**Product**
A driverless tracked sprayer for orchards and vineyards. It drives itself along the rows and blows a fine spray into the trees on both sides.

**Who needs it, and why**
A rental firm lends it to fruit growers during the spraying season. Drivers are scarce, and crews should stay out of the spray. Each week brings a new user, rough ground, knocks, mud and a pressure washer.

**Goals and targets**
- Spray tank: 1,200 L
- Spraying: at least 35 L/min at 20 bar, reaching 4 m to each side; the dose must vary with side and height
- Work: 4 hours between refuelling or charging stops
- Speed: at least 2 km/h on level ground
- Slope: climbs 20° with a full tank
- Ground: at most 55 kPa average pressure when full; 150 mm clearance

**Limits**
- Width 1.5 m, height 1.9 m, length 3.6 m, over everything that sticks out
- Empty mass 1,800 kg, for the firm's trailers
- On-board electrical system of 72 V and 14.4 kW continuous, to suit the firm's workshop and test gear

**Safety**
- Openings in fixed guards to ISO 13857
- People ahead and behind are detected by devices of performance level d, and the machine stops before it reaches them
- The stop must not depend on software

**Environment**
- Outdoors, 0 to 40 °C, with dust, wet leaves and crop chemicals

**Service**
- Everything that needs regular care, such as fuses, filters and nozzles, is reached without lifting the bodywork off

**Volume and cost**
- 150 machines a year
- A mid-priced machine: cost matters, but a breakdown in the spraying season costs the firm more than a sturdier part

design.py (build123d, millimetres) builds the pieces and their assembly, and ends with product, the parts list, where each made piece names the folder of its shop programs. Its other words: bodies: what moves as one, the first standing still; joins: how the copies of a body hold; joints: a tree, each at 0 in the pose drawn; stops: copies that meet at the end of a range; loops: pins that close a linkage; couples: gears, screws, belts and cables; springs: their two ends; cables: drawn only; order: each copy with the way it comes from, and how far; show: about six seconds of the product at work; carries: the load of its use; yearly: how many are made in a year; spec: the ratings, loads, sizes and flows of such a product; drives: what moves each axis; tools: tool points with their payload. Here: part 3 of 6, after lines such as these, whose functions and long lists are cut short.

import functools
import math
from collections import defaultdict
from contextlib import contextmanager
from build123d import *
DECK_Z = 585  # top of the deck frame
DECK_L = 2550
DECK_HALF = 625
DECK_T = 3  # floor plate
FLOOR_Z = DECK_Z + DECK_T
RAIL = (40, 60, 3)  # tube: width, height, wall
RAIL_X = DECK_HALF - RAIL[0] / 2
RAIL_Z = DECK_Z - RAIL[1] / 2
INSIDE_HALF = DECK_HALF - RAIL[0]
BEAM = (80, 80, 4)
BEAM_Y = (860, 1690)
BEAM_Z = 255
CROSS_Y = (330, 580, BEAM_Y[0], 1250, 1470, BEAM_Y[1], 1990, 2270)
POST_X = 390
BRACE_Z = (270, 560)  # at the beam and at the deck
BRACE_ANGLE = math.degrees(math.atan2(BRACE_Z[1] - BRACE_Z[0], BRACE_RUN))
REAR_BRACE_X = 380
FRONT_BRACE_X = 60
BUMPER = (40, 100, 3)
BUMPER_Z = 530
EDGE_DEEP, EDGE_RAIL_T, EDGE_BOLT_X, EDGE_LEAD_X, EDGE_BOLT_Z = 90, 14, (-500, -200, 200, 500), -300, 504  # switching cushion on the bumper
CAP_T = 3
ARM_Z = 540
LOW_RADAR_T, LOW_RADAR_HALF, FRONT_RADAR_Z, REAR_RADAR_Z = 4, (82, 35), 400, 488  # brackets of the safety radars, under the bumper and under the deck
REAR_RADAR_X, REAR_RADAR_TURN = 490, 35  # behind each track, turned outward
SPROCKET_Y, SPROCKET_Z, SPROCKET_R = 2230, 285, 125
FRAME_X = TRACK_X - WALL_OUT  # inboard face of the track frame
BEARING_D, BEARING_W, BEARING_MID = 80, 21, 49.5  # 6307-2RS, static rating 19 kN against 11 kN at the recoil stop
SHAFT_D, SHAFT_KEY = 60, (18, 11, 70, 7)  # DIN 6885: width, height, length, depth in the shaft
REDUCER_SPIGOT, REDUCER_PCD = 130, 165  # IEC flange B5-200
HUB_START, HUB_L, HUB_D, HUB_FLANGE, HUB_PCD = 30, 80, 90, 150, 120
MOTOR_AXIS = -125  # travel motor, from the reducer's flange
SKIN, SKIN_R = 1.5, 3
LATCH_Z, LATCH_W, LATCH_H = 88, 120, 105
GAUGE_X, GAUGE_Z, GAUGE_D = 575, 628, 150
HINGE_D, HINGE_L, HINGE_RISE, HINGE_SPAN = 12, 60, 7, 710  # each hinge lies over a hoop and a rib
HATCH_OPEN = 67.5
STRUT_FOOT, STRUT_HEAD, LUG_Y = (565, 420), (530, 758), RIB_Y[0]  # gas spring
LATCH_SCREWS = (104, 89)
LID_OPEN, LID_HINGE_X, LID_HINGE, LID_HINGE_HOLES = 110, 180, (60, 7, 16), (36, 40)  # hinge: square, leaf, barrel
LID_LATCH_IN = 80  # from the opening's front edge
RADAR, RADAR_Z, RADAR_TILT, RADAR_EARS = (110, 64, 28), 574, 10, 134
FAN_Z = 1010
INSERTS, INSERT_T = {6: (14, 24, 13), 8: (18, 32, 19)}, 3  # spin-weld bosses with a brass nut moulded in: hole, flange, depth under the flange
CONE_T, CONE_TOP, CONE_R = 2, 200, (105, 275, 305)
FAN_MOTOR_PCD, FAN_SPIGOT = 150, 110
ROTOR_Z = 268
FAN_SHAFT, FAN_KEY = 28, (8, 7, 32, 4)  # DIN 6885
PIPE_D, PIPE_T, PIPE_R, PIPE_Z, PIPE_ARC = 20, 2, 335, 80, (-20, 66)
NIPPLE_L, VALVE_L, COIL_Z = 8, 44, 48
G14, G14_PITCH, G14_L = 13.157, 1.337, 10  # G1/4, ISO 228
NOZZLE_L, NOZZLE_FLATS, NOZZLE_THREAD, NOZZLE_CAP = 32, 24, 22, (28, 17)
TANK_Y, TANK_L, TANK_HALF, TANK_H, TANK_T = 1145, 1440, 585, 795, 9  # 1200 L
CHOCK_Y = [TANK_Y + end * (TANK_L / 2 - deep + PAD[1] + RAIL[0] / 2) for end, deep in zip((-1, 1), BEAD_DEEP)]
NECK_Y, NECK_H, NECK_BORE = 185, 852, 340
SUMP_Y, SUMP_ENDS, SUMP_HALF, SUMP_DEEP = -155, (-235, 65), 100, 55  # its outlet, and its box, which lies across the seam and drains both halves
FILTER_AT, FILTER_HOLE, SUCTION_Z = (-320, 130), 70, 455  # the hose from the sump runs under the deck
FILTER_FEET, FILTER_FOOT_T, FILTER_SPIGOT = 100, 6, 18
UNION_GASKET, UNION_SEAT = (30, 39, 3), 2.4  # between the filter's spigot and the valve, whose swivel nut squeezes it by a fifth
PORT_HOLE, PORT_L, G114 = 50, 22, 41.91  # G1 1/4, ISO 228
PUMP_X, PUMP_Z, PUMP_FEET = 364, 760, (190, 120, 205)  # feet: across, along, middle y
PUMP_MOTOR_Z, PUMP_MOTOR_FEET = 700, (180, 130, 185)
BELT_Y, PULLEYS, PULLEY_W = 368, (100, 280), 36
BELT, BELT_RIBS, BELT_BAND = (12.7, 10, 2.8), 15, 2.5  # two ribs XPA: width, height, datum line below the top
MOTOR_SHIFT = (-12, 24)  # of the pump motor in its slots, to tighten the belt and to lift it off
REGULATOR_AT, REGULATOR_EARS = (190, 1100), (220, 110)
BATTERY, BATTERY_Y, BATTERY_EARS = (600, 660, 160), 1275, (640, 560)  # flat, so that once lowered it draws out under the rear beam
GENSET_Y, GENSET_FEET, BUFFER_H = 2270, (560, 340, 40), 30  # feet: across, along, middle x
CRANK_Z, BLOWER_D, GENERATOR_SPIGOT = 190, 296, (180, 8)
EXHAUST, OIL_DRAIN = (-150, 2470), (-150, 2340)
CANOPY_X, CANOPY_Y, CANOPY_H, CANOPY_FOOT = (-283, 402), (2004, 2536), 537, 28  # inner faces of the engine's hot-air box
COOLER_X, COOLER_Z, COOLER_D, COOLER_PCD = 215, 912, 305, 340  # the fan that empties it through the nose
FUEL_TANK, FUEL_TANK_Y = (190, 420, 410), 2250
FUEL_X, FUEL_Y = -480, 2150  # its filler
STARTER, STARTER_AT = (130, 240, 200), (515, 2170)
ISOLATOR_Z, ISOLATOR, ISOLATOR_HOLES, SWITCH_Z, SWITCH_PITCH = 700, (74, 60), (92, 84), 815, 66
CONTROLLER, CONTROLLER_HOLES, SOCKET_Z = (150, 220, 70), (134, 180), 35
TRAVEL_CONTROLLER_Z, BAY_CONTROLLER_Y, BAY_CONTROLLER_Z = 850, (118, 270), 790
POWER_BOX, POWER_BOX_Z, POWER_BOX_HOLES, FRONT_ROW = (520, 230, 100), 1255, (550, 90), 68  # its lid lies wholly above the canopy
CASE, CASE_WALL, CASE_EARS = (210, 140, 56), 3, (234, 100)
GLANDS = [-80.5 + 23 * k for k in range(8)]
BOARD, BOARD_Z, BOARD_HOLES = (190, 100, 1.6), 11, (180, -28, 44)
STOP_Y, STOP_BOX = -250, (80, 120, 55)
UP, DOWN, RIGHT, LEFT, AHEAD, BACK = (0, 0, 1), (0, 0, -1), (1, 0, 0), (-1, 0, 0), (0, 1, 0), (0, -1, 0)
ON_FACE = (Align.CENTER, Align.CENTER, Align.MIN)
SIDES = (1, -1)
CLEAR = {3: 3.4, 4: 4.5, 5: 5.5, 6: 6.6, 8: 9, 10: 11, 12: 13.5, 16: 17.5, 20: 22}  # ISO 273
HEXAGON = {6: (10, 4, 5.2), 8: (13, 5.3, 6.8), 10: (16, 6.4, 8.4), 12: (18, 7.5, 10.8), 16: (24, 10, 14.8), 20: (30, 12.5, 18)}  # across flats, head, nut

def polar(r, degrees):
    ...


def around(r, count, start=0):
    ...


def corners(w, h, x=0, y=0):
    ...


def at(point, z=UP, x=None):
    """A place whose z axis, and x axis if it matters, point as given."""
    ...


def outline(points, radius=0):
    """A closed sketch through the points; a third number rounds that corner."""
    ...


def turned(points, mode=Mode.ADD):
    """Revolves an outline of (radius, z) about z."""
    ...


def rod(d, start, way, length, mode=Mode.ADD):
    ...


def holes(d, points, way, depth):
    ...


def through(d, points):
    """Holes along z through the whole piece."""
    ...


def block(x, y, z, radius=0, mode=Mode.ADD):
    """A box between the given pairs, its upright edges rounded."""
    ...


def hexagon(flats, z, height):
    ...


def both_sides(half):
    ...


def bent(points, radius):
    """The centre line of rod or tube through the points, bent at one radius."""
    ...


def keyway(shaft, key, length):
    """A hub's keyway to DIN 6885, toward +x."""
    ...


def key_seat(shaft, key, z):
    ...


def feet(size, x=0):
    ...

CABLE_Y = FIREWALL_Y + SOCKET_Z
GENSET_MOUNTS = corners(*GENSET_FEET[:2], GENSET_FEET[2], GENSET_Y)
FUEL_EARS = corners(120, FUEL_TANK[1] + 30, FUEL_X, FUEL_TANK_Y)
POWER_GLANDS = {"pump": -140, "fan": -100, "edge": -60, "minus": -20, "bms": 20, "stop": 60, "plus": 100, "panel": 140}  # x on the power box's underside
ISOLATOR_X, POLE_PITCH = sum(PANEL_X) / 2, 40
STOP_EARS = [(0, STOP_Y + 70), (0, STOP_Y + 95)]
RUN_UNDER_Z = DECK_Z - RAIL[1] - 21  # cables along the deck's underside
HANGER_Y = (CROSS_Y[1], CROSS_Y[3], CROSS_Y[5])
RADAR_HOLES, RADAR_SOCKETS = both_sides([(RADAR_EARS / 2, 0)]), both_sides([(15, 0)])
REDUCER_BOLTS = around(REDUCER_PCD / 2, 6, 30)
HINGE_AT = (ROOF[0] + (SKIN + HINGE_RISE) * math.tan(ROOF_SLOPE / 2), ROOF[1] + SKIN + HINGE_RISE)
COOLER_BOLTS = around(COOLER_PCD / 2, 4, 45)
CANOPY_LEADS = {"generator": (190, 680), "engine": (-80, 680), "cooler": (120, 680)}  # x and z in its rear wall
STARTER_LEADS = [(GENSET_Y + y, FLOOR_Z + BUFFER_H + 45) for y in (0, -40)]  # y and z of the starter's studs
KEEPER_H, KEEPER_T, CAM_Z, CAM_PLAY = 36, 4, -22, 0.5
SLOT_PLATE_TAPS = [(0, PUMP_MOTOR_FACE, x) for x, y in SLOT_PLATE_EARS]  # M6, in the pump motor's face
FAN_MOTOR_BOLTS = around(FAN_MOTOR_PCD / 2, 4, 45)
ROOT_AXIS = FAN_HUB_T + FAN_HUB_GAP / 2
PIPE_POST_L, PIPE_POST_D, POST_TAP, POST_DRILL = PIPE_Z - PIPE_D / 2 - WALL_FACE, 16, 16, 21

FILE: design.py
def make_pipe_post():
    with BuildPart() as post:
        turned([(4, 0), (PIPE_POST_D / 2 - 0.5, 0), (PIPE_POST_D / 2, 0.5), (PIPE_POST_D / 2, PIPE_POST_L), (0, PIPE_POST_L), (0, POST_DRILL + 2), (3.4, POST_DRILL), (3.4, POST_TAP), (4, POST_TAP)])
    return post.part


def threaded_end(z, d=G14, length=G14_L, relief=2.5):
    """An outside thread that stands on a shoulder at z, with its relief and lead-in."""
    return [(d / 2 - 1.1, z), (d / 2 - 1.1, z + relief), (d / 2, z + relief), (d / 2, z + length - 1), (d / 2 - 1, z + length)]


NIPPLE, NIPPLE_BORE = [(4.4, -2.5), (4.4, 0), (9, 0), (9, NIPPLE_L), *threaded_end(NIPPLE_L)], 6


def make_nipple():
    with BuildPart() as nipple:
        turned([(NIPPLE_BORE / 2, NIPPLE[0][1]), *NIPPLE, (NIPPLE_BORE / 2, NIPPLE[-1][1])])
    return nipple.part


NOZZLE_NECK = NOZZLE_L - 14
NOZZLE = [*[(r, -z) for r, z in threaded_end(0)[::-1]], (11.8, 0), (14.3, 1.5), (14.3, NOZZLE_NECK), (9.8, NOZZLE_NECK), (9.8, NOZZLE_NECK + 3), (NOZZLE_THREAD / 2, NOZZLE_NECK + 3), (NOZZLE_THREAD / 2, NOZZLE_L - 1), (NOZZLE_THREAD / 2 - 1, NOZZLE_L)]
DISC_D, DISC_T = 18, 3
GASKET, GASKET_SEAT = (8, 14, 2), (14.4, 1.6)  # bore, diameter and thickness; its recess squeezes it by a fifth
RECESS = [(GASKET_SEAT[0] / 2, NOZZLE_L - z) for z in (0, GASKET_SEAT[1])]


def make_nozzle_body():
    with BuildPart() as body:
        turned([(NIPPLE_BORE / 2, NOZZLE[0][1]), *NOZZLE, *RECESS, (NIPPLE_BORE / 2, RECESS[1][1])])
        extrude(outline(around(NOZZLE_FLATS / math.sqrt(3), 6)), NOZZLE_L, both=True, mode=Mode.INTERSECT)
    return body.part


CAP_BORE = NOZZLE_CAP[1] - 3


def make_nozzle_cap():
    (d, high), thread = NOZZLE_CAP, NOZZLE_THREAD / 2
    with BuildPart() as cap:
        turned([(thread, 0), (d / 2 - 0.5, 0), (d / 2, 0.5), (d / 2, high - 3), (d / 2 - 3, high), (5, high), (5, CAP_BORE), (thread + 0.2, CAP_BORE), (thread + 0.2, CAP_BORE - 3), (thread, CAP_BORE - 3)])
    return cap.part


def circuit_board():
    with BuildPart() as board:
        block((-BOARD[0] / 2, BOARD[0] / 2), (-BOARD[1] / 2, BOARD[1] / 2), (0, BOARD[2]))
        through(3.2, BOARD_SCREWS)
    return board.part


BOARD_SCREWS = [(x, y) for x in (-BOARD_HOLES[0] / 2, 0, BOARD_HOLES[0] / 2) for y in BOARD_HOLES[1:]]


def make_dosing_board():
    return circuit_board()


def make_navigation_board():
    return circuit_board()


# ================================================================ bought: standard parts
def shank(d, length):
    return [(0, -length), (d / 2 - min(0.6, 0.12 * d), -length), (d / 2, min(0.6, 0.12 * d) - length), (d / 2, 0)]


def make_bolt(d, length):  # ISO 4017
    with BuildPart() as bolt:
        add(hexagon(HEXAGON[d][0], 0, HEXAGON[d][1]))
        turned([*shank(d, length), (0, 0)])
    return bolt.part


def make_screw(d, length, head, high, socket, point=False):  # ISO 7380, ISO 7045, ISO 7049
    with BuildPart() as screw:
        tip = [(0, -length), (0.1 * d, -length), (d / 2, 0.8 * d - length), (d / 2, 0)] if point else shank(d, length)
        turned([*tip, (head / 2, 0), (head / 2, 0.2 * high), (0.42 * head, 0.65 * high), (0.22 * head, high), (0, high)])
        extrude(Plane.XY.offset(high) * outline(around(socket / math.sqrt(3), 6)), 0.6 * high, DOWN, mode=Mode.SUBTRACT)
    return screw.part


def make_nut(d, flats=None, high=None, locking=False):  # ISO 4032, ISO 7040, panel nuts
    flats, high = flats or HEXAGON[d][0], high or HEXAGON[d][2]
    with BuildPart() as nut:
        add(hexagon(flats, 0, high))
        if locking:
            turned([(0, high), (0.47 * flats, high), (0.4 * flats, high + 0.3 * d), (0, high + 0.3 * d)])
        through(d, [(0, 0)])
    return nut.part


def make_sleeve(*profile):
    """A plain round part from its outline of (radius, z)."""
    with BuildPart() as part:
        turned(list(profile))
    return part.part


def make_ring(inside, outside, high):
    return make_sleeve((inside / 2, 0), (outside / 2, 0), (outside / 2, high), (inside / 2, high))


def race(play):
    r, bead = BEARING_MID / 2 + play, BEARING_W / 4 - play
    return [(r, 0), (r, bead), (r + 10, bead), (r + 10, BEARING_W - bead), (r, BEARING_W - bead), (r, BEARING_W)]


def make_bearing_ring(d, play):
    return make_sleeve((d / 2, 0), *race(play), (d / 2, BEARING_W))


def make_grommet(hole, bore, panel=3):
    r = hole / 2
    return make_sleeve((bore / 2, 2), (r + 2, 2), (r + 3, 0), (r, 0), (r, -panel), (r + 1, -panel), (r - 0.5, -panel - 3), (bore / 2, -panel - 3))


# blind rivet nuts, flat head, for a grip of 3 to 5.5
RIVET_M6_D = 6  # thread
RIVET_M6_BODY = 8.9  # body diameter
RIVET_M6_HEAD = 13  # head diameter
RIVET_M6_HT = 1.5  # head thickness
RIVET_M6_L = 18  # whole length before setting
RIVET_M6_TL = 6.5  # threaded length, at the far end
RIVET_M6_NECK = 7.2  # bore of the thin-walled neck


def make_rivet_m6_nut():
    with BuildPart() as nut:
        Cylinder(RIVET_M6_HEAD / 2, RIVET_M6_HT, align=(Align.CENTER, Align.CENTER, Align.MIN))
        Cylinder(RIVET_M6_BODY / 2, RIVET_M6_L - RIVET_M6_HT, align=(Align.CENTER, Align.CENTER, Align.MAX))
        chamfer(nut.faces().sort_by(Axis.Z)[0].edges(), 0.4)
        with Locations((0, 0, (RIVET_M6_HT - RIVET_M6_L) / 2 - 0.3)):
            with PolarLocations(RIVET_M6_BODY / 2, 24):  # straight knurl
                Box(0.3, 0.06 * RIVET_M6_BODY, RIVET_M6_L - RIVET_M6_HT - 0.6, mode=Mode.SUBTRACT)
        Cylinder(RIVET_M6_D / 2, 3 * RIVET_M6_L, mode=Mode.SUBTRACT)
        with Locations((0, 0, RIVET_M6_HT - RIVET_M6_L + RIVET_M6_TL)):  # the neck that folds
            Cylinder(RIVET_M6_NECK / 2, RIVET_M6_L, align=(Align.CENTER, Align.CENTER, Align.MIN), mode=Mode.SUBTRACT)
    return nut.part


RIVET_M8_D = 8  # thread
RIVET_M8_BODY = 10.9  # body diameter
RIVET_M8_HEAD = 16  # head diameter
RIVET_M8_HT = 1.5  # head thickness
RIVET_M8_L = 20.5  # whole length before setting
RIVET_M8_TL = 8  # threaded length, at the far end
RIVET_M8_NECK = 9  # bore of the thin-walled neck


def make_rivet_m8_nut():
    with BuildPart() as nut:
        Cylinder(RIVET_M8_HEAD / 2, RIVET_M8_HT, align=(Align.CENTER, Align.CENTER, Align.MIN))
        Cylinder(RIVET_M8_BODY / 2, RIVET_M8_L - RIVET_M8_HT, align=(Align.CENTER, Align.CENTER, Align.MAX))
        chamfer(nut.faces().sort_by(Axis.Z)[0].edges(), 0.4)
        with Locations((0, 0, (RIVET_M8_HT - RIVET_M8_L) / 2 - 0.3)):
            with PolarLocations(RIVET_M8_BODY / 2, 24):  # straight knurl
                Box(0.3, 0.06 * RIVET_M8_BODY, RIVET_M8_L - RIVET_M8_HT - 0.6, mode=Mode.SUBTRACT)
        Cylinder(RIVET_M8_D / 2, 3 * RIVET_M8_L, mode=Mode.SUBTRACT)
        with Locations((0, 0, RIVET_M8_HT - RIVET_M8_L + RIVET_M8_TL)):  # the neck that folds
            Cylinder(RIVET_M8_NECK / 2, RIVET_M8_L, align=(Align.CENTER, Align.CENTER, Align.MIN), mode=Mode.SUBTRACT)
    return nut.part


def make_cap_screw(d, length, socket):  # ISO 4762
    with BuildPart() as screw:
        turned([*shank(d, length), (0.8 * d, 0), (0.8 * d, 0.9 * d), (0.71 * d, d), (0, d)])
        extrude(Plane.XY.offset(d) * outline(around(socket / math.sqrt(3), 6)), 0.55 * d, DOWN, mode=Mode.SUBTRACT)
    return screw.part


def make_insert(size):
    hole, flange, deep = INSERTS[size]
    r = hole / 2 - 0.1
    return make_sleeve((size / 2, INSERT_T), (flange / 2 - 1, INSERT_T), (flange / 2, 0), (r, 0), (r, 1 - deep), (r - 1, -deep), (0, -deep), (0, 2 - deep), (size / 2, 2 - deep))


def make_key(key):  # DIN 6885 A
    with BuildPart() as bar:
        with BuildSketch():
            SlotOverall(key[2], key[0])
        extrude(amount=key[1])
    return bar.part


def fins(d, start, way, length, pitch):
    for k in range(int(length / pitch)):
        rod(d, Vector(start) + Vector(way) * (pitch * k), way, pitch / 3)


def ribbed(d, count, rib):
    """A motor's section with cooling ribs."""
    step = 360 / count
    return outline([polar(d / 2 - rib * (k % 4 > 1), step * (k // 4 + (-0.15, 0.15, 0.25, 0.75)[k % 4])) for k in range(4 * count)])


def shaft_end(shoulder, length):
    """A keyed 28 shaft end along z, tapped M10."""
    rod(38, (0, 0, shoulder - 20), UP, 20)
    turned([(0, shoulder), (FAN_SHAFT / 2, shoulder), (FAN_SHAFT / 2, shoulder + length - 3), (FAN_SHAFT / 2 - 1, shoulder + length - 2), (0, shoulder + length - 2)])
    key_seat(FAN_SHAFT, FAN_KEY, shoulder + length / 2 - 1)
    holes(10, [(0, 0, shoulder + length)], DOWN, 28)


# ================================================================ bought: drives
REDUCER_BACK = 130  # from the output to the motor's flange
OUTPUT_END = HUB_START + HUB_L - 2
KEY_Z = HUB_START + HUB_L / 2 - 1


def make_reducer_case():
    with BuildPart() as case:
        turned([(0, 5), (REDUCER_SPIGOT / 2 - 1, 5), (REDUCER_SPIGOT / 2, 4), (REDUCER_SPIGOT / 2, 0), (100, 0), (100, -22), (68, -22), (72, -50), (0, -50)])
        extrude(Plane.XY.offset(-200) * outline([(-REDUCER_BACK, -80), (-60, -100, 40), (100, -100, 90), (100, 100, 90), (-60, 100, 40), (-REDUCER_BACK, 80)]), 150, UP)
        rod(120, (0, 0, -200), DOWN, 8)
        holes(160, [(0, 0, -80)], DOWN, 70)  # oil bath of the crown wheel
        holes(SHAFT_D + 0.1, [(0, 0, 5)], DOWN, 192)
        holes(37, [(-REDUCER_BACK, 0, MOTOR_AXIS)], RIGHT, 70)
        holes(12, [(*p, 0) for p in REDUCER_BOLTS], DOWN, 22)
    return case.part

def make_reducer_output():
    with BuildPart() as shaft:
        r = SHAFT_D / 2
        turned([(0, -186), (r, -186), (r, MOTOR_AXIS + 19), (75, MOTOR_AXIS + 19), (75, -80.2), (r, -80.2), (r, 5.2), (35, 5.2), (35, HUB_START), (r, HUB_START), (r, OUTPUT_END - 1), (r - 1, OUTPUT_END), (0, OUTPUT_END)])
        key_seat(SHAFT_D, SHAFT_KEY, KEY_Z)
        holes(16, [(0, 0, OUTPUT_END)], DOWN, 36)
    return shaft.part


MOTOR_SOCKET_X, MOTOR_SOCKET_Z = CABLE_Y - SPROCKET_Y + REDUCER_BACK, 125


def make_travel_motor():
    with BuildPart() as motor:
        extrude(Plane.YZ * outline(corners(150, 150), 15), 15, LEFT)
        extrude(Plane.YZ.offset(-15) * ribbed(150, 20, 9), 235, LEFT)
        block((MOTOR_SOCKET_X - 40, MOTOR_SOCKET_X + 40), (-30, 60), (50, MOTOR_SOCKET_Z - 18), 8)
        for y, d in ((0, 30), (40, 16)):
            rod(d, (MOTOR_SOCKET_X, y, MOTOR_SOCKET_Z), DOWN, 18)
        holes(81, [(-40, 0, 0)], LEFT, 170)  # the stator's bore
        holes(24.1, [(0, 0, 0)], LEFT, 250)
    return motor.part


BRAKE_SOCKET = (-285, 0, 83)


def make_travel_brake():
    with BuildPart() as brake:
        rod(130, (-250, 0, 0), LEFT, 70)
        fillet(brake.edges().sort_by(Axis.X)[0], 8)
        rod(16, BRAKE_SOCKET, DOWN, 22)
        holes(101, [(-262, 0, 0)], LEFT, 10)
        holes(24.1, [(-250, 0, 0)], LEFT, 52)
    return brake.part


def make_travel_rotor():
    with BuildPart() as rotor:
        for d, x, length in ((24, -300, 365), (80, -209.8, 169.6), (100, -271.5, 9), (36, 60, 35)):  # shaft, magnets, brake disc, pinion
            rod(d, (x, 0, 0), RIGHT, length)
    return rotor.part


FAN_SHOULDER = ROTOR_Z - ROOT_AXIS
FAN_SOCKETS = [(-60, 980 - FAN_Z, -BAY_CONTROLLER_Y[0] - dy) for dy in (0, 40)]


def make_fan_motor():
    with BuildPart() as motor:
        turned([(0, CONE_TOP + 4), (FAN_SPIGOT / 2, CONE_TOP + 4), (FAN_SPIGOT / 2, CONE_TOP), (92, CONE_TOP), (92, CONE_TOP - 25), (0, CONE_TOP - 25)])
        extrude(Plane.XY.offset(-95) * ribbed(184, 24, 11), CONE_TOP + 70, UP)
        block((-42, 42), (-65, 30), (-175, -95), 10)
        for point, d in zip(FAN_SOCKETS, (30, 16)):
            rod(d, point, RIGHT, 18)
        holes(101, [(0, 0, -50)], UP, 200)
        holes(30.1, [(0, 0, -80)], UP, 300)
        holes(10, [(*p, CONE_TOP) for p in FAN_MOTOR_BOLTS], DOWN, 22)
    return motor.part


def make_fan_motor_rotor():
    with BuildPart() as rotor:
        rod(30, (0, 0, -79), UP, FAN_SHOULDER + 70)
        rod(100, (0, 0, -49.8), UP, 199.6)
        shaft_end(FAN_SHOULDER, 2 * ROOT_AXIS)
    return rotor.part


PULLEY_Y = BELT_Y - PULLEY_W / 2
PUMP_MOTOR_SOCKETS = [(0, BAY_CONTROLLER_Y[1] + dy, 130) for dy in (0, 40)]


def make_pump_motor():
    floor = FLOOR_Z - PUMP_MOTOR_Z
    with BuildPart() as motor:
        extrude(Plane.XZ.offset(-70) * ribbed(156, 20, 9), 255, AHEAD)
        block((-130, 130), (100, 270), (floor, floor + 10), 8)
        block((-45, 45), (105, 265), (floor + 10, -45))
        block((-35, 35), (245, 325), (50, 112), 8)
        for point, d in zip(PUMP_MOTOR_SOCKETS, (30, 16)):
            rod(d, point, DOWN, 18)
        with BuildSketch(Plane.XY.offset(floor)):
            with Locations(*feet(PUMP_MOTOR_FEET, -sum(MOTOR_SHIFT) / 2)):
                SlotCenterToCenter(MOTOR_SHIFT[1] - MOTOR_SHIFT[0], CLEAR[10])
        extrude(amount=10, mode=Mode.SUBTRACT)
        holes(85, [(0, 110, 0)], AHEAD, 170)
        holes(6, SLOT_PLATE_TAPS, BACK, 14)
        holes(30.1, [(0, 85, 0)], AHEAD, 250)
    return motor.part


def make_belt_shaft(core):
    """The turning part of the pump or of its motor, along z."""
    with BuildPart() as shaft:
        rod(30, (0, 0, core[0] - 20), UP, PULLEY_Y - core[0] + 5)
        rod(84, (0, 0, core[0] + 0.2), UP, core[1] - core[0] - 0.4)
        shaft_end(PULLEY_Y, PULLEY_W)
    return shaft.part


PUMP_INLET, PUMP_OUTLET = (-140, 378, 230), (30, 245, 215)


def make_pump():
    floor = FLOOR_Z - PUMP_Z
    with BuildPart() as pump:
        rod(190, (0, 145, 0), AHEAD, 150)
        rod(90, (0, 295, 0), AHEAD, 30)
        for a in (90, 210, 330):  # diaphragm heads
            way = Vector(polar(1, a)[0], 0, polar(1, a)[1])
            rod(105, Vector(0, 215, 0) + way * 70, way, 45)
            rod(132, Vector(0, 215, 0) + way * 115, way, 28)
        block((-112, 112), (128, 282), (floor, floor + 22), 8)
        block((-40, 40), (150, 280), (floor + 22, -70))
        path = bent([(-40, 215, 140), (-40, 215, PUMP_INLET[2]), (-40, *PUMP_INLET[1:]), PUMP_INLET], 40)
        with BuildSketch(Plane(path @ 0, z_dir=UP)):
            Circle(20)
        sweep(path=path)
        rod(22, PUMP_OUTLET, DOWN, 75)
        rod(20, (28, 180, 140), UP, 25)
        with Locations((28, 180, 200)):
            Sphere(40)  # pulsation damper
        holes(85, [(0, 180, 0)], AHEAD, 70)
        holes(30.1, [(0, 155, 0)], AHEAD, 200)
        holes(10, [(*p, floor) for p in feet(PUMP_FEET)], UP, 22)
    return pump.part


def vee(radius, deep):
    """A groove or rib, from its outer edge to its inner one, as (radius, z)."""
    top, wide, narrow = radius + BELT[2], BELT[0] / 2, BELT[0] / 2 - deep * math.tan(math.radians(17))
    return [(top, BELT_RIBS / 2 + wide), (top - deep, BELT_RIBS / 2 + narrow), (top - deep, BELT_RIBS / 2 - narrow), (top, BELT_RIBS / 2 - wide)]


def make_pulley(d):
    groove, w = vee(d / 2, 13.8), PULLEY_W / 2
    (top, _), (root, _) = groove[:2]
    web = [(30, w), (32, 5), (root - 8, 5), (root - 6, w)] if d > 150 else []
    half = [(FAN_SHAFT / 2, w), *web, (top, w), *groove]
    with BuildPart() as pulley:
        turned([*half, *[(r, -z) for r, z in reversed(half)]])
        keyway(FAN_SHAFT, FAN_KEY, PULLEY_W)
        if d > 150:
            through(52, around(77, 6))
    return pulley.part


BELT_SPAN = math.hypot(PUMP_X, PUMP_Z - PUMP_MOTOR_Z)


def make_belt():
    (r1, r2), lean = [d / 2 for d in PULLEYS], math.degrees(math.asin((PULLEYS[1] - PULLEYS[0]) / 2 / BELT_SPAN))
    a, b = polar(r1, 90 + lean), (BELT_SPAN + polar(r2, 90 + lean)[0], polar(r2, 90 + lean)[1])
    with BuildPart() as belt:
        with BuildLine() as path:
            Line(a, b)
            ThreePointArc(b, (BELT_SPAN + r2, 0), (b[0], -b[1]))
            Line((b[0], -b[1]), (a[0], -a[1]))
            ThreePointArc((a[0], -a[1]), (-r1, 0), a)
        rib = vee(0, BELT[1])
        half = [(BELT[2] + BELT_BAND, rib[0][1]), *rib, (BELT[2] + 0.5, rib[-1][1])]
        sweep(Plane((*a, 0), (*polar(1, 90 + lean), 0), (*polar(1, lean), 0)) * outline([*half, *[(r, -z) for r, z in reversed(half)]]), path.wire())
    return belt.part


# ================================================================ bought: power and controls
GENERATOR_SOCKET, FUEL_INLET, ENGINE_PLUG = (230, -85, 352), (-300, -120, 30), (-60, -165, 160)
STARTER_STUDS = [(260, y - GENSET_Y, z - FLOOR_Z - BUFFER_H) for y, z in STARTER_LEADS]
CLEANER_Z = CANOPY_H - BUFFER_H


def make_engine():
    with BuildPart() as engine:
        for side in SIDES:
            block((-275, 355), (side * 170 - 30, side * 170 + 30), (0, 8), 10)
            way, x = Vector(0, *polar(1, 90 - side * 45)), -50 + side * 15
            rod(115, Vector(x, 0, CRANK_Z) + way * 80, way, 170)
            fins(150, Vector(x, 0, CRANK_Z) + way * 160, way, 75, 15)
            with Locations(at(Vector(x, 0, CRANK_Z) + way * 240, way, RIGHT)):
                Box(160, 118, 50, align=ON_FACE)  # cylinder head
        block((-190, 90), (-150, 150), (8, 50), 10)
        extrude(Plane.YZ.offset(-200) * outline([(-130, 50), (130, 50), (140, 240), (0, 335), (-140, 240)], 25), 300, RIGHT)
        rod(BLOWER_D, (-300, 0, CRANK_Z), RIGHT, 100)  # blower housing
        holes(190, [(-300, 0, CRANK_Z)], RIGHT, 12)
        holes(GENERATOR_SPIGOT[0], [(100, 0, CRANK_Z)], LEFT, GENERATOR_SPIGOT[1])
        rod(60, (-50, 0, 320), UP, 140)
        rod(130, (-190, 0, CLEANER_Z), RIGHT, 280)  # air cleaner
        rod(10, (96, 0, 320), (1, 0, 10), 210)  # dipstick
        rod(76, (55, -125, 200), BACK, 95)  # oil filter
        rod(36, (72, -70, 270), UP, 90)  # oil filler
        rod(20, (OIL_DRAIN[0], OIL_DRAIN[1] - GENSET_Y, 8), DOWN, 85)  # the sump's drain, with its plug below the deck
        add(Pos(OIL_DRAIN[0], OIL_DRAIN[1] - GENSET_Y) * hexagon(22, -87, 10))
        rod(10, FUEL_INLET, RIGHT, 115)
        rod(56, (90, -20, 45), RIGHT, 150)  # starter
        for stud in STARTER_STUDS:
            rod(10, stud, LEFT, 25)
        rod(20, ENGINE_PLUG, AHEAD, 35)
        front = EXHAUST[1] - GENSET_Y
        rod(104, (-200, front, 110), RIGHT, 260)  # silencer
        rod(40, (-35, front, 110), UP, 240)
        rod(45, (EXHAUST[0], front, 110), DOWN, 210)
        holes(41, [(EXHAUST[0], front, -100)], UP, 200)
        holes(CLEAR[10], [(x, y - GENSET_Y, 0) for x, y in GENSET_MOUNTS], UP, 8)
    return engine.part


def make_alternator():
    with BuildPart() as alternator:
        rod(224, (100, 0, CRANK_Z), RIGHT, 30)
        rod(GENERATOR_SPIGOT[0], (100, 0, CRANK_Z), LEFT, GENERATOR_SPIGOT[1])
        extrude(Plane((130, 0, CRANK_Z), AHEAD, RIGHT) * ribbed(224, 28, 10), 230, RIGHT)
        rod(170, (360, 0, CRANK_Z), RIGHT, 25)
        block((160, 320), (-65, 65), (CRANK_Z + 80, 385), 8)  # rectifier
        rod(36, GENERATOR_SOCKET, AHEAD, 20)
    return alternator.part


COOLER_DEEP, COOLER_EAR_T, COOLER_SOCKET = 75, 4, 12


def make_cooler():
    """It blows toward +z, through its own finger guard."""
    r = COOLER_D / 2
    with BuildPart() as fan:
        turned([(r, 0), (r + 4, 0), (r + 4, -55), (r, -55)])
        turned([(0, 0), (50, 0), (50, -COOLER_DEEP, 10), (0, -COOLER_DEEP)])
        rod(16, (0, 0, -COOLER_DEEP), DOWN, COOLER_SOCKET)  # unplugged to take the canopy's door off
        for ring in range(59, 150, 10):
            turned(corners(2, 2, ring, -1))
        with Locations(*[Rot(0, 0, a) * Pos(0, 0, -COOLER_EAR_T / 2) for a in (45, 135)]):
            Box(COOLER_PCD + 20, 18, COOLER_EAR_T)
        with Locations(*[Rot(0, 0, 360 * k / 7) * Pos(r / 2 + 17, 0, -30) * Rot(25, 0, 0) for k in range(7)]):
            Box(r - 52, 50, 2)
        through(CLEAR[6], COOLER_BOLTS)
    return fan.part


def make_buffer():
    with BuildPart() as buffer:
        turned([*shank(10, 28), (25, 0), (25, 3), (23, BUFFER_H / 2), (25, BUFFER_H - 3), (25, BUFFER_H), (5, BUFFER_H), (5, BUFFER_H - 13), (0, BUFFER_H - 13)])
    return buffer.part


FUEL_OUTLET = (FUEL_TANK[0] / 2 + 15, 120, 40)


def make_fuel_tank():
    w, length, high = FUEL_TANK
    with BuildPart() as tank:
        Box(w, length, high, align=ON_FACE)
        fillet(tank.edges().filter_by(Axis.Z) + tank.edges().group_by(Axis.Z)[-1], 20)
        block((-75, 75), (-length / 2 - 27, length / 2 + 27), (0, 4), 6)
        rod(60, (0, FUEL_Y - FUEL_TANK_Y, high - 5), UP, 315)
        rod(80, (0, FUEL_Y - FUEL_TANK_Y, high + 310), UP, 28)
        rod(10, FUEL_OUTLET, LEFT, 20)
        through(CLEAR[6], [(x - FUEL_X, y - FUEL_TANK_Y) for x, y in FUEL_EARS])
    return tank.part


STARTER_POLES = [(-45, y, STARTER[2] + 18) for y in (90, -90)]  # plus, minus


def make_starter_battery():
    with BuildPart() as battery:
        block((-STARTER[0] / 2, STARTER[0] / 2), (-STARTER[1] / 2, STARTER[1] / 2), (0, STARTER[2]), 6)
        fillet(battery.edges().group_by(Axis.Z)[-1], 3)
        for pole in STARTER_POLES:
            rod(17, pole, DOWN, 18)
    return battery.part


CLAMP_TOP = 10


def make_pole_clamp():
    with BuildPart() as clamp:
        block((-15, 15), (-16, 16), (-17, CLAMP_TOP), 8)
        holes(17, [(0, 0, 0)], DOWN, 17)
    return clamp.part


BATTERY_POLES = {name: (x, BATTERY[1] / 2 + 22, 110) for name, x in (("plus", 230), ("minus", POWER_GLANDS["minus"]), ("bms", POWER_GLANDS["bms"]))}


def make_battery():
    w, length, high = BATTERY
    with BuildPart() as battery:
        block((-w / 2, w / 2), (-length / 2, length / 2), (0, high), 12)
        block((-w / 2 - 4, w / 2 + 4), (-length / 2 - 4, length / 2 + 4), (high - 20, high - 14), 14)
        block((-w / 2 - 35, w / 2 + 35), (-length / 2 + 15, length / 2 - 15), (0, 5), 6)
        for name, pole in BATTERY_POLES.items():
            rod(16 if name == "bms" else 30, pole, BACK, 22)
        through(CLEAR[8], corners(*BATTERY_EARS))
    return battery.part


SOCKET_Y = CONTROLLER[1] / 2 + 20


def make_controller():
    w, length, high = CONTROLLER
    with BuildPart() as controller:
        block((-w / 2, w / 2), (-length / 2, length / 2), (0, 7), 6)
        block((-56, 56), (-length / 2, length / 2), (7, high), 4)
        with Locations((0, 0, high)):
            with GridLocations(12, 0, 8, 1):
                Box(7, length, 30, mode=Mode.SUBTRACT)
        for side in SIDES:
            for x, d in ((-40, 16), (0, 30), (40, 16)):
                rod(d, (x, side * SOCKET_Y, SOCKET_Z), (0, -side, 0), 20)
        through(CLEAR[6], corners(*CONTROLLER_HOLES))
    return controller.part


POWER_UNDER = -POWER_BOX[1] / 2 - 20
POWER_TRAVEL, POWER_ENABLE = ({side: (-side * 235, POWER_UNDER, row) for side in SIDES} for row in (SOCKET_Z, FRONT_ROW))
POWER_GENSET = {name: (-x, POWER_UNDER, SOCKET_Z if name == "generator" else FRONT_ROW) for name, (x, z) in CANOPY_LEADS.items()}
POWER_SIDE = {"navigation": (-POWER_BOX[0] / 2 - 20, 15, FRONT_ROW), "dosing": (POWER_BOX[0] / 2 + 20, 85, SOCKET_Z)}


def make_power_box():
    w, length, high = POWER_BOX
    with BuildPart() as box:
        block((-w / 2 - 27, w / 2 + 27), (-60, 60), (0, 4), 6)
        block((-w / 2, w / 2), (-length / 2, length / 2), (0, high), 10)
        block((-w / 2 - 3, w / 2 + 3), (-length / 2 - 3, length / 2 + 3), (high - 20, high - 12), 12)
        for x, y in corners(w - 30, length - 30):  # the lid's captive quarter-turn screws
            rod(12, (x, y, high), UP, 3)
        for point in [*[(-x, POWER_UNDER, SOCKET_Z) for x in POWER_GLANDS.values()], *POWER_TRAVEL.values()]:
            rod(30, point, AHEAD, 20)
        for name, point in [*POWER_GENSET.items(), *POWER_ENABLE.items()]:
            rod(36 if name == "generator" else 16, point, AHEAD, 20)
        for point in POWER_SIDE.values():
            rod(16, point, (-point[0], 0, 0), 20)
        through(CLEAR[6], corners(*POWER_BOX_HOLES))
    return box.part


LEAD_D = 6
GLAND_Z, GLAND_Y = BOARD_Z + BOARD[2] + LEAD_D / 2, -CASE[1] / 2 - 18
RADIO_GLAND, RADIO_AT = (-CASE[0] / 2 - 18, 25, 36), (-34, 25)  # glands that aren't used have their blanking pins
CASE_SCREWS = corners(CASE[0] - 14, CASE[1] - 14)

ANTENNA_JACKS, JACK_Y, PIGTAIL_Y = (3, 4), -CASE[1] / 2 - 10, -36  # in place of these glands the navigation case has SMA sockets, with pigtails to the board


def make_case(jacks=()):
    w, length, high = CASE
    glands = [x for k, x in enumerate(GLANDS) if k not in jacks]
    with BuildPart() as case:
        block((-w / 2, w / 2), (-length / 2, length / 2), (0, high), 7)
        block((-w / 2 - 22, w / 2 + 22), (-60, 60), (0, 4), 6)
        block((CASE_WALL - w / 2, w / 2 - CASE_WALL), (CASE_WALL - length / 2, length / 2 - CASE_WALL), (4, high), 4, Mode.SUBTRACT)
        for x, y in CASE_SCREWS:
            rod(11, (x, y, 3), UP, high - 3)
        for x, y in BOARD_SCREWS:
            rod(6, (x, y, 3), UP, BOARD_Z - 3)
        for x in glands:
            rod(15, (x, GLAND_Y, GLAND_Z), AHEAD, 19)
        for k in jacks:
            rod(6.35, (GLANDS[k], JACK_Y, GLAND_Z), AHEAD, 18)
            rod(9, (GLANDS[k], -length / 2 - 2, GLAND_Z), AHEAD, 7)
        holes(LEAD_D + 0.4, [(x, GLAND_Y, GLAND_Z) for x in glands], AHEAD, 24)
        rod(15, RADIO_GLAND, RIGHT, 19)
        holes(3.4, [RADIO_GLAND], RIGHT, 24)
        holes(4, [(*p, high) for p in CASE_SCREWS], DOWN, 12)
        holes(3, [(*p, BOARD_Z) for p in BOARD_SCREWS], DOWN, 7)
        through(CLEAR[6], corners(*CASE_EARS))
    return case.part


def make_case_lid():
    with BuildPart() as lid:
        block((-CASE[0] / 2, CASE[0] / 2), (-CASE[1] / 2, CASE[1] / 2), (0, 3), 7)
        through(CLEAR[4], CASE_SCREWS)
    return lid.part


STOP_Z, STOP_GLAND = -26, (26, STOP_BOX[1] / 2 + 15)


def make_stop_box():
    w, length, high = STOP_BOX
    with BuildPart() as box:
        block((-w / 2, w / 2), (-length / 2, length / 2), (-high, 0), 6)
        block((-14, 14), (0, length / 2 + 46), (-3, 0), 5)
        rod(15, (*STOP_GLAND, STOP_Z), BACK, 16)
        rod(29.5, (0, -length / 2, STOP_Z), BACK, 8)
        holes(18.3, [(0, -length / 2 - 8, STOP_Z)], AHEAD, 15)
        holes(22.3, [(0, -length / 2 - 3, STOP_Z)], AHEAD, 10)
        through(CLEAR[6], [(x, y - STOP_Y) for x, y in STOP_EARS])
    return box.part


def make_stop_button():
    return make_sleeve((0, -2), (11, -2), (11, 3), (9, 3), (9, 14), (20, 14, 1.5), (20, 30, 10), (0, 30))


SWITCH_DEEP = 45


def make_panel_switch():
    """The body of a key switch or stop button for a 22.3 hole; the stem of its head moves in it."""
    return make_sleeve((0, -SWITCH_DEEP), (11, -SWITCH_DEEP), (11, 0), (14.75, 0), (14.75, 8), (7.15, 8), (7.15, 3), (9.15, 3), (9.15, -7), (0, -7))


def make_panel_button():
    return make_sleeve((0, -2), (9, -2), (9, 3), (7, 3), (7, 14), (20, 14, 1.5), (20, 30, 10), (0, 30))


def make_switch_key():
    with BuildPart() as key:
        turned([(0, -6.9), (9, -6.9), (9, 2.9), (7, 2.9), (7, 9), (0, 9)])
        block((-1, 1), (-4, 4), (9, 22))
        extrude(Plane.YZ * outline(corners(24, 20, 0, 32), 7), 1, both=True)
    return key.part


ISOLATOR_STUDS = corners(POLE_PITCH, POLE_PITCH)


def make_isolator():
    side, deep = ISOLATOR
    with BuildPart() as body:
        block((-side / 2, side / 2), (-side / 2, side / 2), (-deep, 0), 8)
        block((-ISOLATOR_HOLES[0] / 2 - 8, ISOLATOR_HOLES[0] / 2 + 8), (-ISOLATOR_HOLES[1] / 2 - 8, ISOLATOR_HOLES[1] / 2 + 8), (0, 5), 8)
        for x, y in ISOLATOR_STUDS:
            rod(24, (x, y, -deep), DOWN, 20)  # under their covers
        holes(16.2, [(0, 0, 5)], DOWN, 15)
        holes(22.2, [(0, 0, -10)], DOWN, 4.2)
        through(CLEAR[6], corners(*ISOLATOR_HOLES))
    return body.part


def make_isolator_handle():
    with BuildPart() as handle:
        turned([(0, -14.1), (11, -14.1), (11, -10.1), (8, -10.1), (8, 5.1), (28, 5.1), (28, 13), (0, 13)])
        block((-7, 7), (-34, 34), (13, 34), 6)
        holes(8, [(-7, 22, 24)], RIGHT, 14)  # for a padlock
    return handle.part


def make_edge_rail():
    with BuildPart() as rail:
        block((-DECK_HALF, DECK_HALF), (-BUMPER[1] / 2, BUMPER[1] / 2), (0, EDGE_RAIL_T))
        through(8, [(-x, EDGE_BOLT_Z - BUMPER_Z) for x in EDGE_BOLT_X])
    return rail.part


def make_edge_cushion():
    with BuildPart() as cushion:
        extrude(Plane.YZ * outline(both_sides([(BUMPER[1] / 2, EDGE_RAIL_T), (BUMPER[1] / 2, EDGE_DEEP, 15)])), DECK_HALF, both=True)
    return cushion.part


RADAR_PLUG = -14


def make_radar(sockets):
    """Its wedge looks down at the row ahead."""
    w, high, deep = RADAR
    rise = high / 2 * math.tan(math.radians(RADAR_TILT))
    with BuildPart() as radar:
        extrude(Plane.YZ * outline([(-high / 2, 0), (high / 2, 0), (high / 2, deep + rise, 5), (-high / 2, deep - rise, 5)]), w / 2, both=True)
        block((-RADAR_EARS / 2 - 9, RADAR_EARS / 2 + 9), (-12, 12), (0, 4), 5)
        for x, y in sockets:
            rod(16, (x, y, RADAR_PLUG), UP, -RADAR_PLUG)
        through(CLEAR[6], RADAR_HOLES)
    return radar.part


def make_antenna():
    return make_sleeve((0, -20), (8, -20), (8, 0), (75, 0), (75, 14), (55, 45, 30), (0, 45))


SONAR_L = 32


def make_sonar():
    with BuildPart() as sonar:
        block((-36, 36), (-19, 19), (0, 2), 4)
        rod(30, (0, 0, 0), DOWN, SONAR_L)
    return sonar.part


# ================================================================ bought: hood fittings
def make_gauge():
    r, dial = GAUGE_D / 2, 24
    with BuildPart() as gauge:
        turned([(0, -22), (9, -22), (9, 0), (r - 6, 0), (r - 6, 20), (r, 20), (r, 32, 4), (r - 9, 32), (r - 9, dial), (37, dial), (36, dial + 1), (7, dial + 1), (7, dial + 5), (0, dial + 5)])
        extrude(Plane.XY.offset(dial + 3) * outline([(12, 7), (-46, -34), (-47, -33), (9, 12)]), 1, UP)  # needle
        with PolarLocations(52, 11, -45, 297):
            with Locations((0, 0, dial)):
                Box(16, 1.6, 1, mode=Mode.SUBTRACT)  # the scale's ticks
    return gauge.part


def make_latch_dish():
    with BuildPart() as dish:
        block((-LATCH_W / 2, LATCH_W / 2), (-LATCH_H / 2, LATCH_H / 2), (SKIN, SKIN + 3), 12)
        block((12.5 - LATCH_W / 2, LATCH_W / 2 - 12.5), (12.5 - LATCH_H / 2, LATCH_H / 2 - 12.5), (-16, SKIN), 8)
        block((16 - LATCH_W / 2, LATCH_W / 2 - 16), (16 - LATCH_H / 2, LATCH_H / 2 - 16), (-13, SKIN + 3), 6, Mode.SUBTRACT)
        rod(20, (0, 0, -16), DOWN, 5.8)
        through(12.1, [(0, 0)])
        through(3.9, corners(*LATCH_SCREWS))
    return dish.part


def make_latch_handle():
    with BuildPart() as handle:
        block((-7, 7), (-30, 30), (-6, 3), 6)
        rod(22, (0, 0, -12.9), UP, 8)
        rod(12, (0, 0, CAM_Z), UP, 10)
        block((-4, 4), (-4, 4), (CAM_Z - 3.8, CAM_Z))
        holes(6, [(0, 0, CAM_Z - 4)], UP, 14)
    return handle.part


def make_latch_cam():
    with BuildPart() as cam:
        block((-10, 10), (-66, 10), (CAM_Z - 4, CAM_Z), 8)
        block((-4.05, 4.05), (-4.05, 4.05), (CAM_Z - 4, CAM_Z), mode=Mode.SUBTRACT)
    return cam.part


def make_offset_cam():
    """Cranked round the latch's dish, and up under the bonnet."""
    under, crank = -SKIN - CAM_PLAY, LID_LATCH_IN - 6
    profile = [(10, CAM_Z), (10, CAM_Z - 4), (-crank - 4, CAM_Z - 4), (-crank - 4, under - 4), (-crank - 24, under - 4), (-crank - 24, under), (-crank, under), (-crank, CAM_Z)]
    with BuildPart() as cam:
        extrude(Plane.YZ * outline(profile), 10, both=True)
        block((-4.05, 4.05), (-4.05, 4.05), (CAM_Z - 4, CAM_Z), mode=Mode.SUBTRACT)
    return cam.part


def make_lid_hinge(way):
    """A leaf that lies toward this way along y, its pin along x; the fixed one (-1) has the pin, and the stop that the other meets."""
    size, thick, barrel = LID_HINGE
    half, third, axis = size / 2, size / 6, barrel / 2
    with BuildPart() as leaf:
        block((-half, half), sorted((way * (axis + 0.3), way * half)), (0, thick), 2)
        for low, high in ((-half, -third), (third, half)) if way < 0 else ((0.2 - third, third - 0.2),):
            rod(barrel, (low, 0, axis), RIGHT, high - low)
            block((low, high), sorted((0, way * (axis + 3))), (0, thick))
        rod(8, (-half, 0, axis), RIGHT, size, Mode.ADD if way < 0 else Mode.SUBTRACT)
        if way < 0:
            stop = [(Rot(0, 0, LID_OPEN) * Pos(r, thick - axis)).position for r in (axis + 1, 2 * axis)]
            extrude(Plane.YZ * outline([*[(p.X, p.Y + axis) for p in stop], (-2 * axis, thick - 1), (-axis - 1, thick - 1), (-axis - 1, barrel - 3)]), third - 1, both=True)
        through(CLEAR[6], both_sides([(LID_HINGE_HOLES[0] / 2, way * LID_HINGE_HOLES[1] / 2)]))
    return leaf.part


def make_hinge_leaf(pin):
    half, third = HINGE_L / 2, HINGE_L / 6
    with BuildPart() as leaf:
        block((HINGE_RISE, 32), (-HINGE_RISE, 3 - HINGE_RISE), (-half, half))
        for low, high in ((-half, -third), (third, half)) if pin else ((0.2 - third, third - 0.2),):
            rod(HINGE_D, (0, 0, low), UP, high - low)
            block((0, HINGE_RISE), (-HINGE_RISE, 3 - HINGE_RISE), (low, high))
        rod(6 if pin else 6.2, (0, 0, -half), UP, HINGE_L, Mode.ADD if pin else Mode.SUBTRACT)
    return leaf.part


def swung(point, degrees):
    x, z = polar(math.dist(point, HINGE_AT), math.degrees(math.atan2(point[1] - HINGE_AT[1], point[0] - HINGE_AT[0])) + degrees)
    return HINGE_AT[0] + x, HINGE_AT[1] + z


STRUT_SHUT, STRUT_OPEN = (math.dist(STRUT_FOOT, swung(STRUT_HEAD, a)) for a in (0, HATCH_OPEN))
STRUT_MOUTH = STRUT_SHUT - 312


def make_strut_rod():
    piston = STRUT_MOUTH + 8 + STRUT_OPEN - STRUT_SHUT
    with BuildPart() as bar:
        Cylinder(8, 10)
        rod(8, (6, 0, 0), RIGHT, piston)
        rod(14, (piston, 0, 0), RIGHT, 8)
        through(8.1, [(0, 0)])
    return bar.part


def make_strut_tube():
    with BuildPart() as tube:
        rod(18, (STRUT_MOUTH, 0, 0), RIGHT, 292)
        rod(8, (STRUT_SHUT - 21, 0, 0), RIGHT, 15)
        rod(16, (STRUT_SHUT, 0, -5), UP, 10)
        holes(8.1, [(STRUT_MOUTH, 0, 0)], RIGHT, 8)
        holes(14.1, [(STRUT_MOUTH + 8, 0, 0)], RIGHT, STRUT_OPEN - STRUT_SHUT + 13)
        through(8.1, [(STRUT_SHUT, 0)])
    return tube.part


# ================================================================ bought: plumbing
FILTER_OUT = (0, 110, 58)


def make_suction_filter():
    with BuildPart() as body:
        turned([(0, -FILTER_SPIGOT), (G114 / 2, -FILTER_SPIGOT), (G114 / 2, 0), (30, 0), (30, 22), (45, 26), (45, 90), (54, 90), (54, 115), (47, 115), (44, 220, 15), (0, 220)])
        rod(40, FILTER_OUT, BACK, 80)
        extrude(outline(corners(FILTER_FEET + 20, FILTER_FEET + 20), 10), FILTER_FOOT_T, UP)
        through(CLEAR[6], corners(FILTER_FEET, FILTER_FEET))
        holes(30, [(0, 0, -FILTER_SPIGOT)], UP, 92)
        holes(30, [FILTER_OUT], BACK, 110)
    return body.part


def make_port_fitting(d, length):
    with BuildPart() as fitting:
        rod(G114, (0, 0, 0), DOWN, 18)
        add(hexagon(50, 0, 12))
        rod(d, (0, 0, 12), UP, length - 12)
    return fitting.part


def make_agitator():
    """The pump's surplus leaves a jet inside the tank, and drags four times as much along the floor through the cone."""
    with BuildPart() as jet:
        add(make_port_fitting(20, 50))
        turned([(0, -18), (15, -18), (15, -75), (19, -150), (16, -150), (10, -85), (12, -50), (4, -50), (6, -35), (6, -18)])
        through(8, [(0, 0)])
        holes(12, [(0, 0, 50)], DOWN, 68)
        holes(18, [(-20, 0, -62)], RIGHT, 40)  # where it draws
    return jet.part


BOSS_SPIGOT = PORT_HOLE / 2 - 0.1


def make_tank_boss():
    return make_sleeve((G114 / 2, 0), (33, 0), (35, -PORT_L), (BOSS_SPIGOT, -PORT_L), (BOSS_SPIGOT, -PORT_L - TANK_T), (G114 / 2, -PORT_L - TANK_T))


SUMP_Z = FLOOR_Z - SUMP_DEEP - PORT_L
ELBOW_TAIL, VALVE_TAIL = (0, 70, SUMP_Z - SUCTION_Z), (0, 70, SUCTION_Z - DECK_Z)


def make_sump_elbow():
    with BuildPart() as elbow:
        add(make_port_fitting(42, ELBOW_TAIL[2] + 21))
        rod(36, ELBOW_TAIL, BACK, 70)
        holes(30, [(0, 0, -18)], UP, ELBOW_TAIL[2] + 34)
        holes(28, [ELBOW_TAIL], BACK, 70)
    return elbow.part


UNION_DEEP = FILTER_SPIGOT - DECK_T + UNION_SEAT


def make_drain_valve():
    """Hangs on the filter's spigot by its swivel nut, clear of the deck: it leads the sump to the filter, shuts it, or lets it out below."""
    z = VALVE_TAIL[2]
    with BuildPart() as valve:
        turned([(G114 / 2, 0), (30, 0), (30, -22), (21, -28), (21, z + 36), (32, z + 28), (32, z - 28), (20, z - 36), (20, z - 50), (15, z - 50), (15, z - 30), (0, z - 30), (0, z - 15), (15, z - 15), (15, -UNION_DEEP), (G114 / 2, -UNION_DEEP)])
        rod(36, VALVE_TAIL, BACK, 50)
        holes(28, [VALVE_TAIL], BACK, 70)
        rod(16, (0, -25, z), BACK, 20)
        extrude(Plane.XZ.offset(45) * outline(corners(16, 70, 0, z), 6), 8, BACK)  # its handle
    return valve.part


def make_hose_coupling():
    with BuildPart() as coupling:
        add(hexagon(30, -18, 28))
        rod(26, (0, 0, 10), UP, 22)
        holes(PIPE_D, [(0, 0, 0)], DOWN, 18)
        through(12, [(0, 0)])
    return coupling.part


def make_lid_ring():
    with BuildPart() as ring:
        turned([(150, -TANK_T), (NECK_BORE / 2 - 0.5, -TANK_T), (NECK_BORE / 2 - 0.5, 0), (190, 0), (190, 6), (172, 6), (172, 20), (160, 20), (160, 0), (150, 0)])
    return ring.part


def make_lid():
    with BuildPart() as lid:
        turned([(0, 3), (160, 3), (160, 20), (174, 20), (174, 26), (0, 30)])
        for turn in (0, 90):
            with Locations(Pos(0, 0, 27) * Rot(0, 0, turn)):
                Box(260, 10, 14, align=ON_FACE)
    return lid.part


def make_basket():
    return make_sleeve((0, -230), (120, -230), (149.7, 0), (158, 0), (158, 3), (146, 3), (118, -228), (0, -228))


PORT_Z = 40
REGULATOR_PORTS = {"in": ((55, 0, 106), UP), "gauge": ((-40, 0, 90), UP), "right": ((-65, -65, PORT_Z), BACK), "left": ((110, 0, PORT_Z), RIGHT), "bypass": ((55, 65, PORT_Z), AHEAD), "sensor": ((-75, 92, PORT_Z), AHEAD)}


def make_regulator():
    with BuildPart() as body:
        block((-122, 122), (-67, 67), (0, 5), 8)
        block((-90, 90), (-32, 32), (5, 70), 10)
        for name, (point, way) in REGULATOR_PORTS.items():
            rod(10 if name == "gauge" else 22, point, -Vector(way), 65)
        rod(56, (5, -30, PORT_Z), BACK, 120)  # line filter
        rod(24, (5, 0, 70), UP, 30)
        rod(50, (5, 0, 100), UP, 26)  # pressure knob
        through(CLEAR[6], corners(*REGULATOR_EARS))
    return body.part


COIL_X, COIL_LEAD = PIPE_Z - COIL_Z, 17


def make_valve():
    with BuildPart() as valve:
        block((-12, 12), (-12, 12), (0, VALVE_L), 3)
        rod(28, (12, 0, VALVE_L / 2), RIGHT, 34)
        rod(9, (COIL_X, -COIL_LEAD, VALVE_L / 2), AHEAD, 2 * COIL_LEAD)
        through(4, [(0, 0)])
        holes(G14, [(0, 0, 0)], UP, G14_L + 1)
        holes(G14, [(0, 0, VALVE_L)], DOWN, G14_L + 1)
    return valve.part


# ================================================================ where each copy sits, what holds it, and the order of assembly
# Every screw in a tapped hole, clinch nut or rivet nut goes in with medium thread-locking adhesive, which isn't listed as a join
PLACES, BODIES, JOINS, STEPS = defaultdict(list), defaultdict(list), [], [[]]
JOINTS, STOPS, LOOPS, COUPLES, DRIVES, SPRINGS = [], [], [], [], [], []


def place(piece, where, body=None):
    PLACES[piece].append(where)
    copy = f"{piece}-{len(PLACES[piece])}"
    if body:
        BODIES[body].append(copy)
    return copy


def fit(copies, way=UP, travel=100, **more):
    STEPS[-1].append({"put": [copies] if isinstance(copies, str) else list(copies), **(more or {"from": list(way), "travel": travel})})
    return copies


def join(how, copy, *others):
    JOINS.extend([copy, other, how] for other in others)
    return copy


def weld(piece, where, way, travel, *others, body=None):
    return join("weld", fit(place(piece, where, body), way, travel), *others)


@contextmanager
def group(name, way=UP, travel=100, **more):
    """What is built aside, and then goes on as one."""
    STEPS.append([])
    yield
    steps = STEPS.pop()
    STEPS[-1].append({"group": name, "steps": steps})
    fit("@" + name, way, travel, **more)


def turn(frame, way):
    return tuple((frame * Pos(way)).position - frame.position)


def spot(frame, point):
    return tuple((frame * Pos(point)).position)


def screws(piece, points, way=UP, frame=Pos(), body=None):
    """Screws or nuts whose bearing faces lie at the points, and which come from that way."""
    length = piece.rpartition("x")[2]
    return fit([place(piece, frame * at(p, way), body) for p in points], turn(frame, way), float(length) + 5 if "x" in piece else 40)


def rivet_nuts(size, points, way, host, frame=Pos()):
    for copy in fit([place(f"Rivet nut M{size}", frame * at(p, way)) for p in points], turn(frame, way), 30):
        join("crimp", copy, host)


def clinch_nuts(points, host, frame=Pos(), body=None):
    for copy in fit([place("Clinch nut", frame * at(p, DOWN), body) for p in points], turn(frame, DOWN), 10):
        join("press", copy, host)


def washers(piece, points, way=UP, frame=Pos(), body=None):
    return fit([place(piece, frame * at(p, way), body) for p in points], turn(frame, way), 20)


def spun_in(size, points, way, host, frame):
    for copy in fit([place(f"Insert M{size}", frame * at(p, way)) for p in points], turn(frame, way), 30):
        join("weld", copy, host)


def studded(piece, where, points, far, way):
    """A wall, and the clinch studs that are pressed through it from its far face."""
    wall = fit(place(piece, where))
    for copy in fit([place("Clinch stud", where * at((x, y, far), way)) for x, y in points], turn(where, -Vector(way)), 25):
        join("press", copy, wall)
    return wall


def lifted(points, z):
    return [(x, y, z) for x, y in points]


def hinge(name, on, where, **more):
    JOINTS.append({"name": name, "type": "hinge", "on": on, "moves": name, "at": spot(where, (0, 0, 0)), "axis": more.pop("axis", turn(where, UP)), **more})


def flat_yz(x):
    return at((x, 0, 0), RIGHT, AHEAD)


SIDE_NAMES = {1: "right", -1: "left"}

# ---------------------------------------------------------------- 1: the chassis, MAG welded in a jig
rails = [fit(place("Side rail", at((RAIL_X, RAIL[0] / 2, RAIL_Z), AHEAD, RIGHT)))]
ends = [weld("End rail", at((-RAIL_X, y, RAIL_Z), RIGHT, out), LEFT, 100, *rails) for y, out in ((RAIL[0] / 2, BACK), (DECK_L - RAIL[0] / 2, AHEAD))]

cross = {y: weld("Cross member", at((-INSIDE_HALF, y, RAIL_Z), RIGHT, AHEAD), LEFT, 100, *rails) for y in (*CROSS_Y, *CHOCK_Y)}
rails.append(weld("Side rail", at((-RAIL_X, RAIL[0] / 2, RAIL_Z), AHEAD, LEFT), LEFT, 100, *ends, *cross.values()))
beams = []
for y in BEAM_Y:
    posts = [weld("Post", at((side * POST_X, y, BEAM_Z + BEAM[1] / 2), UP, AHEAD), DOWN, 100, cross[y]) for side in SIDES]
    beams.append(weld("Beam", at((-FRAME_X, y, BEAM_Z), RIGHT, AHEAD), DOWN, 100, *posts))
run, rise = polar(1, BRACE_ANGLE)
for beam, end, y, x, out in zip(beams, ends, BEAM_Y, (REAR_BRACE_X, FRONT_BRACE_X), (-1, 1)):
    for side in SIDES:
        weld("Brace", at((side * x, y + out * BEAM[0] / 2, BRACE_Z[0]), (0, out * run, rise), (0, -out * rise, run)), DOWN, 400, beam, end)
bumper_y = DECK_L + BUMPER[0] / 2
bumper = weld("Bumper", at((CAP_T - DECK_HALF, bumper_y, BUMPER_Z), RIGHT, AHEAD), AHEAD, 100, ends[1])
for side in SIDES:
    weld("Bumper cap", at((side * (DECK_HALF - CAP_T), bumper_y, BUMPER_Z), (side, 0, 0), AHEAD), (side, 0, 0), 50, bumper)
arm = weld("Fan arm", at((0, 0, ARM_Z), BACK, RIGHT), BACK, 100, ends[0])
FRONT_RADAR = at((0, bumper_y, FRONT_RADAR_Z), AHEAD, LEFT)
REAR_RADARS = [Pos(side * REAR_RADAR_X, CROSS_Y[0], REAR_RADAR_Z) * Rot(90, side * REAR_RADAR_TURN, 0) for side in SIDES]
weld("Front radar bracket", FRONT_RADAR, DOWN, 50, bumper)
for seat in REAR_RADARS:
    weld("Rear radar bracket", seat, DOWN, 50, cross[CROSS_Y[0]])
for y in HANGER_Y:
    weld("Cable hanger", at((0, y - RAIL[0] / 2, RUN_UNDER_Z), BACK, RIGHT), BACK, 50, cross[y])
